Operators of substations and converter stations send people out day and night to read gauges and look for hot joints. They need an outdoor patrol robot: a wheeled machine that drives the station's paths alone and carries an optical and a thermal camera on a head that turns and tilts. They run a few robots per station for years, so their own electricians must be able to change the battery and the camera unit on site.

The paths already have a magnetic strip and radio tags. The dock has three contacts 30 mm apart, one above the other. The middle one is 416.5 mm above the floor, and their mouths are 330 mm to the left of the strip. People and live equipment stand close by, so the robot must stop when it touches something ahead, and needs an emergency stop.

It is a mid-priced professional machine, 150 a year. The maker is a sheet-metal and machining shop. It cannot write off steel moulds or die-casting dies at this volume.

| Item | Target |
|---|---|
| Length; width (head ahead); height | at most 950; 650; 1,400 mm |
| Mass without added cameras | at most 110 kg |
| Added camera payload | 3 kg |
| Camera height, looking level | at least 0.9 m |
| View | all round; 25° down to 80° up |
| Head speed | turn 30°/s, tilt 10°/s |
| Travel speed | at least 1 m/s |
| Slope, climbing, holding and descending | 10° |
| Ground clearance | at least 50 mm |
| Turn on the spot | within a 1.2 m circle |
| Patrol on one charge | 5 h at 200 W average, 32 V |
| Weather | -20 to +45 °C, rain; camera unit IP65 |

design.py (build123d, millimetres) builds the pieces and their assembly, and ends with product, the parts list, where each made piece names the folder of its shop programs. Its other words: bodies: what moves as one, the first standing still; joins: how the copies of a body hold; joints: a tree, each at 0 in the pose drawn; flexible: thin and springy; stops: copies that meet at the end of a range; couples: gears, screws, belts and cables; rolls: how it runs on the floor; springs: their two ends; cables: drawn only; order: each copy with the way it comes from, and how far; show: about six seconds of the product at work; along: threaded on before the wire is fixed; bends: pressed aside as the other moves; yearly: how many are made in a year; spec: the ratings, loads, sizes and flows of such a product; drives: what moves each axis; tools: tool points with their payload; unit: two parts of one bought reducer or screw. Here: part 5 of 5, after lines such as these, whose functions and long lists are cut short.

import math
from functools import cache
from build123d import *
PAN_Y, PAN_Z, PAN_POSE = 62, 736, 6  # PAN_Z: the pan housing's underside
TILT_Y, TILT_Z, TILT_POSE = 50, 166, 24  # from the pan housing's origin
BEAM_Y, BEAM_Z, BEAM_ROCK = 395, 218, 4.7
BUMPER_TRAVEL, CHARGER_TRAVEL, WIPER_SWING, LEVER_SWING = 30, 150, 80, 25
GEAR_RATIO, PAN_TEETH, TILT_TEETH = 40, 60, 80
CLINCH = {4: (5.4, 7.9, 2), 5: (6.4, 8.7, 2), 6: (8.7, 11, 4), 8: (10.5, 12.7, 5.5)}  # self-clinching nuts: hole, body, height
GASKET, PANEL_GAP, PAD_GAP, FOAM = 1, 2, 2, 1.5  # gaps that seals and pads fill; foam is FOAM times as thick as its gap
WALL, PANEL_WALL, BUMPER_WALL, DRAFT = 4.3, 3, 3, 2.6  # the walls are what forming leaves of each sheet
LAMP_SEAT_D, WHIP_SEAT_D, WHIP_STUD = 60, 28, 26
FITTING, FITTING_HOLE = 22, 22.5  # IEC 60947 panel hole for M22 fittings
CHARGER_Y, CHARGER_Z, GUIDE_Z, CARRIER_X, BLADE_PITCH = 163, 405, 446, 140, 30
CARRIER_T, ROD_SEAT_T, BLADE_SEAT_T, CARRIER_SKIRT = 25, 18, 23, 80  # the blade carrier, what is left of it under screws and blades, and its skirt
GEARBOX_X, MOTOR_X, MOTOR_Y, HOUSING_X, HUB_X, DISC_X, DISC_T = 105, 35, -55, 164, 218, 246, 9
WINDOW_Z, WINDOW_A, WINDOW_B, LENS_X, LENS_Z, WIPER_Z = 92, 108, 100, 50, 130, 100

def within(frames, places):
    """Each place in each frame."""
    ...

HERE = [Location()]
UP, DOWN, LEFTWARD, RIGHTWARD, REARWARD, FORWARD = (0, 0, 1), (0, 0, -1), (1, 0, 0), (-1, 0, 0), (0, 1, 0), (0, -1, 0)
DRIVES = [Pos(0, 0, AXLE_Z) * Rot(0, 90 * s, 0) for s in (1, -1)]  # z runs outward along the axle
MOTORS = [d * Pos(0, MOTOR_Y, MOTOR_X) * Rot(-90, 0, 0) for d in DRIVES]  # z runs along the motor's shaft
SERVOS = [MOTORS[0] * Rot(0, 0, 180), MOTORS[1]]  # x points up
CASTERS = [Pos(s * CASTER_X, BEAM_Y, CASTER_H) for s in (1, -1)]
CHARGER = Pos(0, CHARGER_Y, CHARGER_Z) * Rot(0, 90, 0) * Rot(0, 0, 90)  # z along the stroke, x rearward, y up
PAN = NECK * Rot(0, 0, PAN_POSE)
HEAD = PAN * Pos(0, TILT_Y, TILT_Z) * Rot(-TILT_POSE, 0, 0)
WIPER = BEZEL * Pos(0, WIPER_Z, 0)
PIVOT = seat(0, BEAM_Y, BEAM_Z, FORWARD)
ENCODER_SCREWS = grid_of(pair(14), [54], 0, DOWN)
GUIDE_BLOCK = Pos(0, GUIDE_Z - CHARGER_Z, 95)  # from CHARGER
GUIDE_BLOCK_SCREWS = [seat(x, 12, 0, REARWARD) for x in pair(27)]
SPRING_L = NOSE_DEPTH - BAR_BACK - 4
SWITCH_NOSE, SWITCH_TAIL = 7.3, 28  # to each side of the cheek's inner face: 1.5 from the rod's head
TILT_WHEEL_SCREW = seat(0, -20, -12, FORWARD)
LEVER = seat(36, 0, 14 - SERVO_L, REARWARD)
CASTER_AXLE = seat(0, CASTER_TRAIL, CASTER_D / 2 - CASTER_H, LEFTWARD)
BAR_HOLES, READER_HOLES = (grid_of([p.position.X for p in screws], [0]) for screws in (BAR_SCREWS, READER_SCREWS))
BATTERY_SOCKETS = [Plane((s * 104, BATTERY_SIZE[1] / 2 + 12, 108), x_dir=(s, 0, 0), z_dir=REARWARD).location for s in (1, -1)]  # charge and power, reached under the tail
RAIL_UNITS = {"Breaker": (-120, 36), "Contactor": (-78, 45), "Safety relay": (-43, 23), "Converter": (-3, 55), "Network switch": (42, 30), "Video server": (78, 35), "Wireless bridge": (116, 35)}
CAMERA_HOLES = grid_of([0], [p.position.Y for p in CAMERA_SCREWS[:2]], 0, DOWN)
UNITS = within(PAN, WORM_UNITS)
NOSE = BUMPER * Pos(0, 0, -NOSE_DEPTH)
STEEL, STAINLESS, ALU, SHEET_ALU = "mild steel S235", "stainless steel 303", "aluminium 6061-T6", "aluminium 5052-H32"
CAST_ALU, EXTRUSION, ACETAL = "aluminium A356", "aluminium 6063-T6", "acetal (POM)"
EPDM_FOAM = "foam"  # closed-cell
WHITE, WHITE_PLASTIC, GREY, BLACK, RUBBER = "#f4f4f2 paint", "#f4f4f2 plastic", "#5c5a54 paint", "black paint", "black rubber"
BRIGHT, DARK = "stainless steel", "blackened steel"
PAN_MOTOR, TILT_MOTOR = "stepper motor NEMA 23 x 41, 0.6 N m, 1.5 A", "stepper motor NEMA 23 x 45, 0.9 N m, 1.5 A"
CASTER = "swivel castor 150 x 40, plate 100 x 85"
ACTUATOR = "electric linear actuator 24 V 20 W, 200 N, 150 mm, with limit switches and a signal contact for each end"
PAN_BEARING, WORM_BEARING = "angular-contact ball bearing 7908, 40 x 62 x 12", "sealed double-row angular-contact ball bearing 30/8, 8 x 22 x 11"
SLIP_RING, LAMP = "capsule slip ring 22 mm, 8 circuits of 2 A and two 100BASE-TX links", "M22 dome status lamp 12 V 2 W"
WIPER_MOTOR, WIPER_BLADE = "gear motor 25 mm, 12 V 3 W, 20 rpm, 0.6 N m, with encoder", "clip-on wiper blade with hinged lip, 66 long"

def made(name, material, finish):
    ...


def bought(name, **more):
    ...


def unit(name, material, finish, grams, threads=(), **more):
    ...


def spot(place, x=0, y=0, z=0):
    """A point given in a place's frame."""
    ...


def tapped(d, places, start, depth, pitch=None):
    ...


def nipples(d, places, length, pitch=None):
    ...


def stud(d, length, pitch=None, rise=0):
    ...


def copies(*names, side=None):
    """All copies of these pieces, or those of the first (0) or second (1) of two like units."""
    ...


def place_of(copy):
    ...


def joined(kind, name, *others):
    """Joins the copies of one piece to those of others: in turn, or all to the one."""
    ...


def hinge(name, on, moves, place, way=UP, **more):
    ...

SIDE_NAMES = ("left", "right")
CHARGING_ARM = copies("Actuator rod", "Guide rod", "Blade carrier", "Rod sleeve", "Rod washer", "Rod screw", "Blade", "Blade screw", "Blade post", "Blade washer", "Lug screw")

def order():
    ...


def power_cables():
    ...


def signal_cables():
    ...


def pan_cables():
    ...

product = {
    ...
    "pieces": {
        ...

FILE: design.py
        "Caster plate": unit(CASTER, "steel", "zinc steel", 450),
        "Caster fork": unit(CASTER, "steel", "zinc steel", 600),
        "Caster wheel": unit(CASTER, "polyurethane", "#1565b0 plastic", 650),
        "Caster bolt": bought("ISO7380 M8x16", finish=BRIGHT),
        "Caster nut": unit("self-clinching nut M8", "steel", "zinc steel", 3, tapped(8, [Pos(0, 0, CLINCH[8][2])], 0, CLINCH[8][2] + 0.9)),
        "Bumper": made("Bumper", "ASA", WHITE_PLASTIC),
        "Bumper bar": made("Bumper bar", SHEET_ALU, GREY),
        "Bumper screw": bought("ISO4762 M6x20", finish=DARK),
        "Bumper sleeve": unit("spacer sleeve 6.2 x 8 x 7", "stainless steel", BRIGHT, 1.1),
        "Bumper washer": bought("ISO7089 M6", finish=DARK),
        "Bumper rod": made("Bumper rod", STAINLESS, "stainless steel"),
        "Bumper bush": made("Bumper bush", "phosphor bronze", "bronze"),
        "Bumper spring": made("Bumper spring", "stainless steel 304", "stainless steel"),
        "Bumper switch": unit("inductive switch M12 x 1, 24 V, IP67, 4 mm, closed while it sees metal", "brass", "nickel", 30, stud(12, SWITCH_NOSE, 1, SWITCH_TAIL)),
        "Switch nut": bought("ISO4035 M12x1"),
        "Guide sensor": unit("magnetic guide sensor, 16 points, 12 V, RS485", "ABS", BLACK, 260, tapped(5, BAR_HOLES, 0, 11)),
        "Tag reader": unit("RFID tag reader 12 V, RS485", "ABS", BLACK, 220, tapped(5, READER_HOLES, 0, 11)),
        "Sensor screw": bought("ISO4762 M5x10"),
        "Servo driver": unit("servo driver 20-50 V, 10 A rated, 25 A peak, with brake output and enable, quick-stop and forward-inhibit inputs, RS485", "aluminium", BLACK, 420),
        "Driver screw": bought("ISO4762 M3x8"),
        "Battery tray": made("Battery tray", STEEL, GREY),
        "Tray screw": bought("ISO7380 M6x12", finish=BRIGHT),
        "Tray nut": bought("CLINCH M6"),
        "Battery": unit("LiFePO4 battery 32 V 40 Ah, 40 A and 80 A for 10 s, with fuse, thermistor, protection board and a charge socket that blocks discharge", "steel", "#24456e paint", 13000, nipples(FITTING, BATTERY_SOCKETS, 12)),
        "Battery plug": unit("keyed angled plug with M22 locking ring, 80 A, IP67", "zinc", "nickel", 60, tapped(FITTING, HERE, 0, 9)),
        "Battery pad": made("Battery pad", EPDM_FOAM, RUBBER),
        "Battery clamp": made("Battery clamp", STEEL, GREY),
        "Battery screw": bought("ISO7380 M6x14", finish=BRIGHT),
        "Battery nut": bought("ISO10511 M6"),
        "Rail": unit("top-hat rail IEC 60715 35 x 7.5", "steel", "zinc steel", 105),
        "Rail screw": bought("ISO7380 M5x8", finish=BRIGHT),
        "Rail nut": bought("CLINCH M5"),
        "Breaker": unit("DC circuit breaker 2-pole 63 A with remote switch (main fuse), rail clip", "PC", WHITE_PLASTIC, 240),
        "Contactor": unit("DC contactor 63 A, coil 24 V, rail clip", "PC", "dark grey plastic", 380),
        "Safety relay": unit("safety relay 24 V, 6 A, with instant and delayed contacts, rail clip", "PC", "yellow plastic", 180),
        "Converter": unit("DC-DC converter 24-48 V to 24 V 240 W, rail clip", "PC", "aluminium", 750),
        "Network switch": unit("Ethernet switch 5 ports 24 V 3 W, rail clip", "PC", "dark grey paint", 250),
        "Video server": unit("video and audio server 24 V 6 W, rail clip", "PC", "dark grey paint", 300),
        "Wireless bridge": unit("wireless bridge 24 V 8 W with surge arresters, rail clip", "PC", "dark grey paint", 320),
        "Computer": unit("fanless computer 15-36 V 25 W, six serial ports", "aluminium", BLACK, 1600),
        "Computer screw": bought("ISO4762 M4x10"),
        "Computer nut": bought("CLINCH M4"),
        "Control board": made("Control board", "FR4", "green plastic"),
        "Control standoff": bought("STANDOFF M3x12"),
        "Control screw": bought("ISO4762 M3x8"),
        "Board hood": made("Board hood", SHEET_ALU, "aluminium"),
        "Hood gasket": made("Hood gasket", "rubber EPDM", RUBBER),
        "Entry wall": made("Entry wall", EPDM_FOAM, RUBBER),
        "Hood screw": bought("ISO4762 M4x10"),
        "Hood nut": bought("CLINCH M4"),
        "Fan": unit("filter fan 92 x 38 with louvre, mat and finger guard, 12 V 2 W, IP55", "PBT", BLACK, 140),
        "Speaker": unit("waterproof loudspeaker 92 mm, 8 ohm 10 W", "ABS", BLACK, 330),
        "Vent stud": bought("STUD M4x15"),
        "Vent nut": bought("ISO10511 M4"),
        "Actuator case": unit(ACTUATOR, "aluminium", "aluminium", 950, tapped(4, within(GUIDE_BLOCK, GUIDE_BLOCK_SCREWS), 35, 47)),
        "Actuator rod": unit(ACTUATOR, "stainless steel", "stainless steel", 220, tapped(6, [Pos(0, 0, CARRIER_X)], 0, 15)),
        "Actuator screw": bought("ISO4762 M4x10"),
        "Actuator nut": bought("CLINCH M4"),
        "Guide block": made("Guide block", ACETAL, WHITE_PLASTIC),
        "Guide screw": bought("ISO4762 M4x45"),
        "Guide rod": made("Guide rod", STAINLESS, "stainless steel"),
        "Blade carrier": made("Blade carrier", "PA12", "black plastic"),
        "Rod sleeve": unit("spacer sleeve 6.2 x 10 x 18", "stainless steel", BRIGHT, 7),
        "Rod washer": bought("ISO7089 M6"),
        "Rod screw": bought("ISO4762 M6x30"),
        "Blade": made("Blade", "copper", "nickel"),
        "Blade screw": bought("ISO4762 M5x12"),
        "Blade post": unit("hexagon spacer M5 x 23, tapped through", "brass", "brass", 8, tapped(5, [Pos(0, 0, BLADE_SEAT_T)], 0, BLADE_SEAT_T)),
        "Blade washer": bought("ISO7089 M5"),
        "Lug screw": bought("ISO7380 M5x10", finish=BRIGHT),
        "Shell": made("Shell", "ASA", WHITE_PLASTIC),
        "Shell sleeve": unit("flanged spacer sleeve 5.2 x 8 x 4.3", "stainless steel", BRIGHT, 2),
        "Shell screw": bought("ISO7380 M5x12", finish=BRIGHT),
        "Shell nut": bought("CLINCH M5"),
        "Port curtain": made("Port curtain", "rubber EPDM", RUBBER),
        "Neck ring": made("Neck ring", "PA12", "#a3162b paint"),
        "Collar": made("Collar", "PA12", WHITE),
        "Collar screw": bought("TAPPING 3.5x25"),
        "Lamp seat": made("Lamp seat", "PA12", WHITE),
        "Bevel washer": made("Bevel washer", "PA12", WHITE_PLASTIC),
        "Antenna block": made("Antenna block", "PA12", WHITE),
        "Block screw": bought("TAPPING 3.5x16"),
        "Side blank": made("Side blank", "ASA", WHITE_PLASTIC),
        "Rod antenna": unit("rod antenna 5.8 GHz with M12 foot", "TPE", "black plastic", 45, stud(12, 10)),
        "Whip antenna": unit("whip antenna 433 MHz with M12 foot", "stainless steel", "dark grey paint", 110, stud(12, WHIP_STUD)),
        "Rod nut": bought("ISO4035 M12x1.5"),
        "Whip nut": bought("ISO4035 M12x1.5"),
        "Driving camera": unit("M22 flush camera 24 V 1 W", "aluminium", "black plastic", 50, stud(FITTING, 24)),
        "Lamp base": unit(LAMP, "PC", "black plastic", 45, stud(FITTING, 24)),
        "Lamp dome": unit(LAMP, "PC", "#c9d2c0 plastic", 20),
        "Stop button": unit("M22 emergency stop switch, two normally closed contacts", "PA6", "red plastic", 55, stud(FITTING, 24)),
        "Key switch": unit("M22 key switch 48 V 3 A", "zinc", "chrome", 60, stud(FITTING, 24)),
        "Microphone": unit("M22 weatherproof microphone", "aluminium", "black plastic", 25, stud(FITTING, 24)),
        "Fitting nut": unit("panel nut M22 x 1.5", "PA6", "black plastic", 2, tapped(FITTING, [Pos(0, 0, 5)], 0, 5)),
        "Panel insert": unit("flanged knurled insert M5, shank 7 x 6.3", "brass", "brass", 2, tapped(5, [Pos(0, 0, 2)], 0, 2 + WALL + PANEL_GAP)),
        "Front panel": made("Front panel", "ASA", WHITE_PLASTIC),
        "Top rib": made("Top rib", EXTRUSION, "aluminium"),
        "Side rib": made("Side rib", EXTRUSION, "aluminium"),
        "Panel seal": unit("self-adhesive soft closed-cell foam tape 12 x 3, 15 kPa", "foam EPDM", RUBBER, 7),
        "Panel screw": bought("ISO7380 M5x14", finish=DARK),
        "Panel washer": unit("sealing washer 5.2 x 10 x 1.2", "rubber EPDM", RUBBER, 0.1),
        "Sonar seal": unit("sealing washer 22 x 30 x 1.2", "rubber EPDM", WHITE_PLASTIC, 0.4),
        "Sonar": unit("M22 ultrasonic sensor with 30 degree slanted head and two plug sockets, 12 V, RS485", "ABS", WHITE_PLASTIC, 25, stud(FITTING, 24)),
        "Sonar nut": unit("panel nut M22 x 1.5", "PA6", "black plastic", 2, tapped(FITTING, [Pos(0, 0, 5)], 0, 5)),
        "Foot stud": bought("ISO4026 M8x50", finish=BRIGHT),
        "Dome nut": bought("DIN1587 M8", finish=WHITE),
        "Foot dowel": bought("ISO2338 6x20"),
        "Neck seal": unit("self-adhesive closed-cell foam tape 8 x 5", "foam EPDM", RUBBER, 3),
        "Neck socket": unit("floating blind-mate connector, socket, 15 poles of 5 A", "zinc", "nickel", 20),
        "Neck plug": unit("floating blind-mate connector, plug, 15 poles of 5 A", "zinc", "nickel", 18),
        "Connector screw": bought("ISO4762 M3x8"),
        "Pan foot": made("Pan foot", ALU, WHITE),
        "Spindle": made("Spindle", STAINLESS, "stainless steel"),
        "Spindle screw": bought("ISO4762 M5x25"),
        "Pan bearing inner ring": unit(PAN_BEARING, "bearing steel", "steel", 45),
        "Pan bearing outer ring": unit(PAN_BEARING, "bearing steel", "steel", 65),
        "Pan seal": unit("lip seal DIN 3760 48 x 62 x 8", "rubber NBR", RUBBER, 15),
        "Pan hub": made("Pan hub", ALU, "aluminium"),
        "Pan hub screw": bought("ISO4762 M4x16"),
        "Pan key": unit("parallel key DIN 6885 A 6 x 6 x 14", "steel", "steel", 4),
        "Pan wheel": unit("throated worm wheel, module 1, 60 teeth, CuSn12Ni, keyed bore 40", "bronze", "bronze", 165),
        "Pan encoder ring": unit("magnetic encoder ring 40 x 52 x 5", "steel", "blackened steel", 32),
        "Lock nut": unit("lock nut KMK 8, M40 x 1.5, with locking screw", "steel", "steel", 75, tapped(40, [Pos(0, 0, 11)], 0, 11)),
        "Slip ring": unit(SLIP_RING, "PC", "black plastic", 40),
        "Slip ring rotor": unit(SLIP_RING, "brass", "brass", 10),
        "Slip ring screw": bought("ISO4762 M3x10"),
        "Pan housing": made("Pan housing", CAST_ALU, WHITE),
        "Pan cover": made("Pan cover", CAST_ALU, WHITE),
        "Cover gasket": made("Cover gasket", EPDM_FOAM, RUBBER),
        "Cover shim": unit("shim ring DIN 988 4 x 8 x 1", "stainless steel", BRIGHT, 0.3),
        "Cover screw": bought("ISO7380 M4x16", finish=BRIGHT),
        "Pan lid": made("Pan lid", SHEET_ALU, WHITE),
        "Lid gasket": made("Lid gasket", EPDM_FOAM, RUBBER),
        "Lid shim": unit("shim ring DIN 988 4 x 8 x 1", "stainless steel", BRIGHT, 0.3),
        "Lid screw": bought("ISO7380 M4x12", finish=BRIGHT),
        "Pan board": made("Pan board", "FR4", "green plastic"),
        "Pan standoff": bought("STANDOFF M3x8"),
        "Pan board screw": bought("ISO4762 M3x8"),
        "Read head": unit("absolute magnetic encoder read head, 14 bit, 5 V", "aluminium", BLACK, 30, tapped(4, ENCODER_SCREWS, 0, 12)),
        "Floor screw": bought("ISO10642 M4x20", finish=BRIGHT),
        "Wall screw": bought("ISO10642 M4x16", finish=BRIGHT),
        "Worm bracket": made("Worm bracket", ALU, "aluminium"),
        "Bracket dowel": bought("ISO2338 4x16"),
        "Bracket screw": bought("ISO7380 M5x14", finish=BRIGHT),
        "Bearing retainer": made("Bearing retainer", STEEL, "zinc steel"),
        "Retainer screw": bought("ISO7380 M3x16", finish=BRIGHT),
        "Pan stator": unit(PAN_MOTOR, "steel", BLACK, 360),
        "Pan rotor": unit(PAN_MOTOR, "steel", "steel", 110),
        "Tilt stator": unit(TILT_MOTOR, "steel", BLACK, 420),
        "Tilt rotor": unit(TILT_MOTOR, "steel", "steel", 130),
        "Stepper screw": bought("ISO4762 M4x10"),
        "Worm": made("Worm", "alloy steel 42CrMo4", "steel"),
        "Worm screw": bought("ISO4026 M4x4"),
        "Worm washer": unit("large washer 4.3 x 12 x 1", "stainless steel", BRIGHT, 0.8),
        "Worm end screw": bought("ISO7380 M4x8", finish=BRIGHT),
        "Worm bearing outer ring": unit(WORM_BEARING, "bearing steel", "steel", 14),
        "Worm bearing inner ring": unit(WORM_BEARING, "bearing steel", "steel", 6),
        "Tilt shaft": made("Tilt shaft", STAINLESS, "stainless steel"),
        "Tilt wheel": unit("throated worm wheel, module 1, 80 teeth, CuSn12Ni, keyed bore 25", "bronze", "bronze", 500, tapped(5, [TILT_WHEEL_SCREW], 0, 7.5)),
        "Tilt wheel screw": bought("ISO4026 M5x8"),
        "Tilt key": unit("parallel key DIN 6885 A 6 x 6 x 14", "steel", "steel", 4),
        "Tilt encoder ring": unit("magnetic encoder ring 25 x 35 x 5", "steel", "blackened steel", 18),
        "Tilt bearing outer ring": bought("BEARING 6004"),
        "Tilt bearing inner ring": bought("BEARING 6004"),
        "Tilt seal": unit("lip seal DIN 3760 20 x 30 x 7", "rubber NBR", RUBBER, 5),
        "Side cover": made("Side cover", ALU, WHITE),
        "Side cover screw": bought("ISO4762 M4x12", finish=BRIGHT),
        "Yoke arm": made("Yoke arm", ALU, WHITE),
        "Shaft washer": unit("mudguard washer 6.4 x 25 x 2", "stainless steel", WHITE, 7),
        "Shaft screw": bought("ISO7380 M6x12", finish=DARK),
        "Arm screw": bought("ISO7380 M5x30", finish=DARK),
        "Gland": bought("GLAND M12"),
        "Head socket": unit("M12 panel socket, 17 poles, IP67, with O-ring", "brass", "nickel", 18, stud(12, 10) + nipples(12, [Pos(0, 0, 13)], 8, 1)),
        "Socket nut": bought("ISO4035 M12x1.5"),
        "Head plug": unit("M12 angled plug, 17 poles, screened, IP67", "zinc", "nickel", 25, tapped(12, [Pos(0, 0, 13)], 0, 8, 1)),
        "Head body": made("Head body", EXTRUSION, WHITE),
        "Saddle": made("Saddle", ALU, WHITE),
        "Saddle screw": bought("ISO10642 M5x20", finish=BRIGHT),
        "Camera carrier": made("Camera carrier", ALU, "aluminium"),
        "Carrier screw": bought("ISO7380 M5x10", finish=DARK),
        "Zoom camera": unit("IP zoom camera 30x 1080p, 12 V 5 W", "aluminium", BLACK, 420, tapped(4, CAMERA_HOLES, 0, 8)),
        "Thermal camera": unit("IP thermal camera 320 x 240, 12 V 4 W", "aluminium", BLACK, 480, tapped(4, CAMERA_HOLES, 0, 8)),
        "Camera screw": bought("ISO10642 M4x12"),
        "Head module": unit("camera interface 24 V to 12 V 40 W with lamp and wiper outputs, RS485 and two Ethernet feed-throughs", "aluminium", "aluminium", 110),
        "Module screw": bought("ISO4762 M3x8"),
        "Bezel": made("Bezel", ALU, WHITE),
        "Back plate": made("Back plate", ALU, WHITE),
        "Breather": unit("membrane breather M12 x 1.5, 4 l/min at 70 mbar, IP67, with O-ring", "PA6", WHITE_PLASTIC, 3, stud(12, 10)),
        "Breather nut": bought("ISO4035 M12x1.5"),
        "End gasket": made("End gasket", EPDM_FOAM, RUBBER),
        "End screw": bought("ISO7380 M5x12", finish=BRIGHT),
        "Chin": made("Chin", "PA12", WHITE),
        "Chin sleeve": unit("spacer sleeve 5.2 x 8 x 3", "stainless steel", BRIGHT, 0.7),
        "Chin screw": bought("ISO7380 M5x14", finish=BRIGHT),
        "Camera pane": unit("coated window glass 3 mm, cut to shape", "glass", "#2b3d5c plastic", 60),
        "Thermal mask": made("Thermal mask", SHEET_ALU, "#10141f paint"),
        "Germanium pane": unit("coated germanium window 56 x 3", "germanium", "#34466b plastic", 40),
        "Illuminator": unit("infrared LED spot 38 mm, 12 V 2 W", "aluminium", "#2a2a2e plastic", 40),
        "Pod body": made("Pod body", EXTRUSION, WHITE),
        "Pod front": made("Pod front", SHEET_ALU, WHITE),
        "Pod back": made("Pod back", SHEET_ALU, WHITE),
        "Pod screw": bought("ISO7380 M4x16", finish=BRIGHT),
        "Pod nut": bought("CLINCH M4"),
        "Pod plug": unit("sealing plug for an 8 mm hole", "silicone", WHITE_PLASTIC, 0.3),
        "Pod grommet": unit("cable sleeve grommet for a 10 mm hole", "rubber EPDM", RUBBER, 1),
        "Infrared lamp": unit("infrared LED lamp 64 mm, 12 V 8 W", "aluminium", "#121216 plastic", 170),
        "White lamp": unit("white LED lamp 64 mm, 12 V 8 W", "aluminium", "#d2d2cc plastic", 170),
        "Pod front screw": bought("ISO7380 M4x14", finish=DARK),
        "Pod back screw": bought("ISO7380 M4x10", finish=BRIGHT),
        "Wiper motor": unit(WIPER_MOTOR, "steel", "steel", 85),
        "Wiper shaft": unit(WIPER_MOTOR, "steel", "steel", 12),
        "Wiper screw": bought("ISO4762 M3x8"),
        "Wiper seal": bought("ORING 6x1.5"),
        "Wiper arm": made("Wiper arm", ALU, WHITE),
        "Wiper leaf": made("Wiper leaf", "stainless spring steel 301", BRIGHT) | {"flexible": True},
        "Leaf screw": bought("ISO4762 M2x4", finish=BRIGHT),
        "Wiper blade": unit(WIPER_BLADE, "acetal (POM)", WHITE_PLASTIC, 6),
        "Wiper lip": unit(WIPER_BLADE, "rubber EPDM", RUBBER, 0.3),
        "Wiper set screw": bought("ISO4026 M4x10"),
    },
    "bodies": {
        "frame": ["Floor-1"],
        **{f"{side} wheel": copies("Gearbox output", "Coupling", "Axle", "Axle bearing inner ring", "Circlip", "Coupling key", "Hub key", "Wheel hub", "Seal track", "Axle washer", "Axle screw", "Rim", "Tyre", "Hub cap", "Wheel bolt", side=k)
           for k, side in enumerate(SIDE_NAMES)},
        **{f"{side} rotor": copies("Servo rotor", "Gearbox input", side=k) for k, side in enumerate(SIDE_NAMES)},
        **{f"{side} release": copies("Brake lever", side=k) for k, side in enumerate(SIDE_NAMES)},
        "beam": copies("Caster beam", "Pivot bush", "Caster plate", "Caster bolt", "Caster nut"),
        **{f"{side} fork": copies("Caster fork", side=k) for k, side in enumerate(SIDE_NAMES)},
        **{f"{side} caster": copies("Caster wheel", side=k) for k, side in enumerate(SIDE_NAMES)},
        "bumper": copies("Bumper", "Bumper bar", "Bumper sleeve", "Bumper washer", "Bumper screw", "Bumper rod"),
        "charging arm": CHARGING_ARM,
        "pan": copies("Pan housing", "Pan hub", "Pan hub screw", "Pan bearing outer ring", "Pan seal", "Slip ring rotor", "Pan cover", "Cover gasket", "Cover shim", "Cover screw", "Pan lid", "Lid gasket", "Lid shim", "Lid screw",
                      "Pan board", "Pan standoff", "Pan board screw", "Read head", "Floor screw", "Wall screw", "Worm bracket", "Bracket dowel", "Bracket screw", "Bearing retainer", "Retainer screw", "Pan stator", "Tilt stator", "Stepper screw", "Worm bearing outer ring",
                      "Tilt bearing outer ring", "Tilt seal", "Side cover", "Side cover screw"),
        **{f"{axis} worm": copies(f"{axis.title()} rotor") + copies("Worm", "Worm screw", "Worm washer", "Worm end screw", "Worm bearing inner ring", side=k) for k, axis in enumerate(("pan", "tilt"))},
        "head": copies("Tilt shaft", "Tilt wheel", "Tilt wheel screw", "Tilt key", "Tilt encoder ring", "Tilt bearing inner ring", "Yoke arm", "Shaft washer", "Shaft screw", "Arm screw", "Gland", "Head socket", "Socket nut", "Head plug",
                       "Head body", "Saddle", "Saddle screw", "Camera carrier", "Carrier screw", "Zoom camera", "Thermal camera", "Camera screw", "Head module", "Module screw", "Bezel", "Back plate", "Breather", "Breather nut", "End gasket", "End screw", "Chin", "Chin sleeve", "Chin screw",
                       "Camera pane", "Thermal mask", "Germanium pane", "Illuminator", "Pod body", "Pod front", "Pod back", "Pod screw", "Pod nut", "Pod plug", "Pod grommet", "Infrared lamp", "White lamp", "Pod front screw", "Pod back screw",
                       "Wiper motor", "Wiper screw", "Wiper seal"),
        "wiper": copies("Wiper shaft", "Wiper arm", "Wiper leaf", "Leaf screw", "Wiper blade", "Wiper lip", "Wiper set screw"),
    },
    "joins": [
        # Screws that pass through plastics have a dry nylon patch, and sleeves or inserts take their clamping load.
        # The others without a nylon nut are set with medium threadlocker. Pan hub, side covers, pods, pod caps and the screws through
        # outer walls are bedded in sealant, and the fittings on the shell come with sealing washers; none of this is drawn
        # MIG fillet welds of frame and pedestal, stitched on floor, apron and shell stay
        *[join for name in ("Floor", "Apron", "Nose plate", "Bulkhead", "Caster bridge", "Tail plate") for join in joined("weld", name, "Left cheek", "Right cheek")],
        ["Tail stay-1", "Left cheek-1", "weld"], ["Tail stay-2", "Right cheek-1", "weld"], *joined("weld", "Pillar", "Pedestal foot", "Shell stay", "Pedestal top"),
        # bearings, seals, bushes and inserts; a ring drawn size on size is a light push fit (j5, H7) that shoulder, clip, nut or cover holds
        *joined("press", "Axle bearing outer ring", "Axle housing"), *joined("press", "Axle bearing inner ring", "Axle"), *joined("press", "Axle seal", "Axle housing"), *joined("press", "Tyre", "Rim"),
        *joined("press", "Seal track", "Wheel hub"), *joined("press", "Foot dowel", "Pedestal top"), *joined("press", "Bracket dowel", "Pan housing"), *joined("press", "Pod plug", "Pod body"),
        *joined("press", "Pan bearing outer ring", "Pan hub"), *joined("press", "Pan bearing inner ring", "Spindle"), *joined("press", "Pan seal", "Pan hub"),
        *joined("press", "Tilt bearing outer ring", "Pan housing"), *joined("press", "Tilt bearing inner ring", "Tilt shaft"), *joined("press", "Tilt seal", "Side cover"),
        *joined("press", "Worm bearing outer ring", "Worm bracket"), *joined("press", "Worm bearing inner ring", "Worm"),
        *joined("press", "Pivot bush", "Caster beam"), *joined("press", "Bumper bush", "Nose plate"), *joined("press", "Panel insert", "Shell"), ["Grommet-1", "Pillar-1", "press"], ["Grommet-2", "Rear guard-1", "press"], *joined("press", "Pod grommet", "Pod body"),
        # self-clinching parts, locked by the sheet that flows into their undercut, which is not drawn
        *joined("press", "Control standoff", "Deck"), *joined("press", "Pan standoff", "Pan lid"), *joined("press", "Vent stud", "Shell stay"),
        *joined("press", "Tray nut", "Floor"), *joined("press", "Rail nut", "Bulkhead"), *joined("press", "Buffer nut", "Caster bridge"), *joined("press", "Caster nut", "Caster beam"),
        *joined("press", "Computer nut", "Deck"), *joined("press", "Actuator nut", "Deck"), *joined("press", "Hood nut", "Deck"), *joined("press", "Pod nut", "Head body"), *joined("press", "Skid nut", "Apron"), *joined("press", "Rear guard nut", "Rear guard"),
        *[[nut, "Left cheek-1" if place_of(nut).position.X > 0 else "Right cheek-1", "press"] for nut in copies("Deck nut", "Pedestal nut")],
        *[[nut, sheet, "press"] for nut, sheet in zip(copies("Shell nut"), ["Shell stay-1"] * 4 + ["Deck-1"] * 4 + copies("Tail stay"))],
        # clamp hubs and rail clips of bought units; the units snap onto the rail from the front, one by one, and needn't slide on as in the order
        *joined("clamp", "Coupling", "Axle", "Gearbox output"), *joined("clamp", "Gearbox input", "Servo rotor"), *joined("clamp", "Wiper blade", "Wiper leaf"), *[[f"{name}-1", "Rail-1", "clamp"] for name in RAIL_UNITS],
        # bonded with sealant, retaining compound or their own adhesive
        *[join for name in ("Camera pane", "Thermal mask", "Germanium pane", "Illuminator") for join in joined("glue", name, "Bezel")],
        ["Infrared lamp-1", "Pod front-1", "glue"], ["White lamp-1", "Pod front-2", "glue"], *joined("glue", "Tilt encoder ring", "Tilt shaft"), *joined("glue", "Battery pad", "Battery clamp"),
        *joined("glue", "Bevel washer", "Shell"), *joined("glue", "Lamp seat", "Shell"), *joined("glue", "Panel seal", "Shell"), ["End gasket-1", "Bezel-1", "glue"], ["End gasket-2", "Back plate-1", "glue"],
        *[join for name in ("Edge trim", "Lead clip", "Hood gasket", "Entry wall") for join in joined("glue", name, "Deck")],
        *joined("glue", "Top rib", "Front panel"), *joined("glue", "Side rib", "Front panel"), *joined("glue", "Port curtain", "Shell"), *joined("glue", "Neck seal", "Pan foot"),
        *joined("glue", "Side blank", "Shell"), *[join for name in ("Cover", "Lid") for what in ("gasket", "shim") for join in joined("glue", f"{name} {what}", f"Pan {name.lower()}")],
    ],
    "joints": [
        *[joint for k, side in enumerate(SIDE_NAMES) for joint in (
            hinge(f"{side} wheel", "frame", f"{side} wheel", Pos(spot(DRIVES[k], z=HUB_X)), LEFTWARD),
            hinge(f"{side} rotor", "frame", f"{side} rotor", MOTORS[k]),
            hinge(f"{side} release", "frame", f"{side} release", SERVOS[k] * LEVER, range=[0, LEVER_SWING], holds_by=[f"Brake lever-{k + 1}", f"Servo stator-{k + 1}"]))],
        hinge("beam", "frame", "beam", PIVOT, range=[-BEAM_ROCK, BEAM_ROCK], holds_by="load"),  # follows uneven ground
        *[joint for k, side in enumerate(SIDE_NAMES) for joint in (
            hinge(f"{side} swivel", "beam", f"{side} fork", CASTERS[k] * Pos(0, 0, -16)),
            hinge(f"{side} caster", f"{side} fork", f"{side} caster", CASTERS[k] * CASTER_AXLE))],
        {"name": "bumper", "type": "slide", "on": "frame", "moves": "bumper", "at": spot(NOSE), "axis": list(REARWARD), "range": [0, BUMPER_TRAVEL]},
        {"name": "charging arm", "type": "slide", "on": "frame", "moves": "charging arm", "at": spot(CHARGER, z=100), "axis": list(LEFTWARD), "range": [0, CHARGER_TRAVEL]},
        hinge("pan", "frame", "pan", PAN * Pos(0, 0, 22), range=[-180 - PAN_POSE, 180 - PAN_POSE]),
        hinge("pan worm", "pan", "pan worm", UNITS[0]),
        hinge("tilt", "pan", "head", HEAD, RIGHTWARD, range=[-30 - TILT_POSE, 90 - TILT_POSE]),
        hinge("tilt worm", "pan", "tilt worm", UNITS[1]),
        hinge("wiper", "head", "wiper", HEAD * WIPER * Pos(0, 0, -18), DOWN, range=[0, WIPER_SWING]),
    ],
    "stops": [
        {"joint": "bumper", "at": 0, "between": ["Bumper rod-1", "Bumper bush-1"]}, {"joint": "bumper", "at": BUMPER_TRAVEL, "between": ["Bumper bar-1", "Bumper bush-1"]},
        {"joint": "beam", "at": -BEAM_ROCK, "between": ["Caster beam-1", "Buffer-1"]}, {"joint": "beam", "at": BEAM_ROCK, "between": ["Caster beam-1", "Buffer-2"]},
        # the push rod's limit switches halt it just short of these two
        *[{"joint": "charging arm", "at": at, "between": ["Actuator rod-1", "Actuator case-1"]} for at in (0, CHARGER_TRAVEL)],
    ],
    "couples": [
        *[{"follows": f"{side} rotor", "drive": f"{side} wheel", "ratio": GEAR_RATIO * (1 - 2 * k), "between": [f"Gearbox input-{k + 1}", f"Gearbox output-{k + 1}"], "unit": True} for k, side in enumerate(SIDE_NAMES)],
        {"follows": "pan worm", "drive": "pan", "ratio": PAN_TEETH, "between": ["Worm-1", "Pan wheel-1"]},
        {"follows": "tilt worm", "drive": "tilt", "ratio": TILT_TEETH, "between": ["Worm-2", "Tilt wheel-1"]},
    ],
    "springs": [{"copy": copy, "from": ["frame", spot(place_of(copy))], "to": ["bumper", spot(place_of(copy), z=SPRING_L)]} for copy in copies("Bumper spring")],
    "bends": [["Port curtain-1", copy] for copy in CHARGING_ARM],
    "rolls": {"along": list(FORWARD), "wheels": [[f"{side} {what}", f"{piece}-{k + 1}"] for what, piece in (("wheel", "Tyre"), ("caster", "Caster wheel")) for k, side in enumerate(SIDE_NAMES)]},
    "drives": [
        # 0.64 N m (1.6 at peak) x 40 x 0.9; 3000 rpm gives 75 rpm and 1.1 m/s; 330 N of pull climbs 15 degrees.
        # The controller brakes at 1.5 m/s2 at most, descends at 0.15 m/s with the head level and ahead, braking at 0.5 m/s2, and takes ramps over 10 degrees nose uphill; the skid takes a nod.
        *[{"joint": f"{side} wheel", "by": [f"Servo stator-{k + 1}", f"Servo rotor-{k + 1}"], "rated": 23, "peak": 57, "speed": 450, "brake": True} for k, side in enumerate(SIDE_NAMES)],
        # pan: 0.35 N m at 400 rpm (0.6 holding) x 60 x 0.4; tilt: 0.7 N m at 160 rpm (0.9 holding) x 80 x 0.4; the worms lock themselves.
        # Both meshes are packed with adhesive synthetic grease. At 22 N m the tilt flanks bear 250 MPa, and the thrust of 550 N is a fifth of its bearing's static rating.
        {"joint": "pan", "by": ["Pan stator-1", "Pan rotor-1"], "rated": 8, "peak": 14, "speed": 40},
        {"joint": "tilt", "by": ["Tilt stator-1", "Tilt rotor-1"], "rated": 22, "peak": 28, "speed": 12},
        {"joint": "wiper", "by": ["Wiper motor-1", "Wiper shaft-1"], "rated": 0.6, "peak": 1.2, "speed": 120},
        {"joint": "charging arm", "by": ["Actuator case-1", "Actuator rod-1"], "rated": 200, "peak": 300, "speed": 15},
    ],
    "tools": [{"on": "Yoke arm-1", "at": spot(HEAD, 0, -40, LENS_Z), "payload_kg": 3}],

    # Rails: 32 V from the battery (40 A, 80 A for 10 s) by 10 mm2 leads through the 63 A breaker, which the key switch works, to the
    #   63 A contactor (drives, 2 x 25 A peak) and the converter (8 A): 58 A at peak, 24 A at full steady load;
    #   24 V, 10 A from the converter, always on, to computer, network units, safety relay, control board (fused 4 A), pan board and head;
    #   24 V for the small motors, switched by the safety relay (fused 4 A on the control board): push rod, steppers and wiper;
    #   12 V, 1 A on the control board (sonars, guide sensor, tag reader, lamp, fan) and 12 V, 3 A in the head module; 5 V, 0.5 A on each board.
    # Wheel motors and their brakes: a servo driver each, by the orange leads; encoders by the green ones. The brakes close when the contactor opens;
    #   with both levers pulled, through the hatch, a dead robot is pushed by hand.
    # Stop button: yellow lead to the safety relay. It cuts the small motors' rail at once, orders the servo drivers' quick stop by a yellow lead
    #   and their grey link, and drops the contactor a second later. Boards, sensors, lamp and cameras stay on.
    # Bumper switches: yellow leads to the drivers' forward-inhibit inputs, in series by the link. They stop forward travel only, so it can back off.
    # Pan and tilt steppers: driver modules on the pan board, grey leads; both encoders' read heads: green leads to that board.
    # Push rod, fan and lamp: outputs of the control board, which reads the rod's two end contacts; the inner one also enables the servo drivers.
    #   Sonars, guide sensor, tag reader, servo drivers and pan board share its RS485 bus.
    # Cameras, illuminators, pod lamps and wiper motor: the head module, fed through the hollow tilt shaft and the head's plug.
    #   Each camera has an Ethernet link of its own through pan board, slip ring and neck connector to the network switch.
    # Driving camera: 24 V from the video server's supply terminals.
    # Charging blades: three highly flexible cores to the battery's charge socket, which keeps them dead until the dock feeds them.
    "cables": power_cables() + signal_cables() + pan_cables(),
    "order": order(),
    "show": [
        {"move": {"roll": 500}, "seconds": 1.5},
        {"move": {"pan": 110, "tilt": -40}, "seconds": 1.5},
        {"move": {"pan": -80, "tilt": 35, "wiper": WIPER_SWING}, "seconds": 2},
        {"move": {"pan": 0, "tilt": 0, "wiper": 0, "charging arm": CHARGER_TRAVEL}, "seconds": 1.5},
        {"move": {"charging arm": 0}, "seconds": 0.8},
    ],
    # The pan-tilt unit is sealed; the shell is a rain hood over deck and guards, drained underneath, and the control board has a box of its own.
    "spec": {"grams": 90000, "volts": 32, "watts": 200, "run_hours": 5},
}
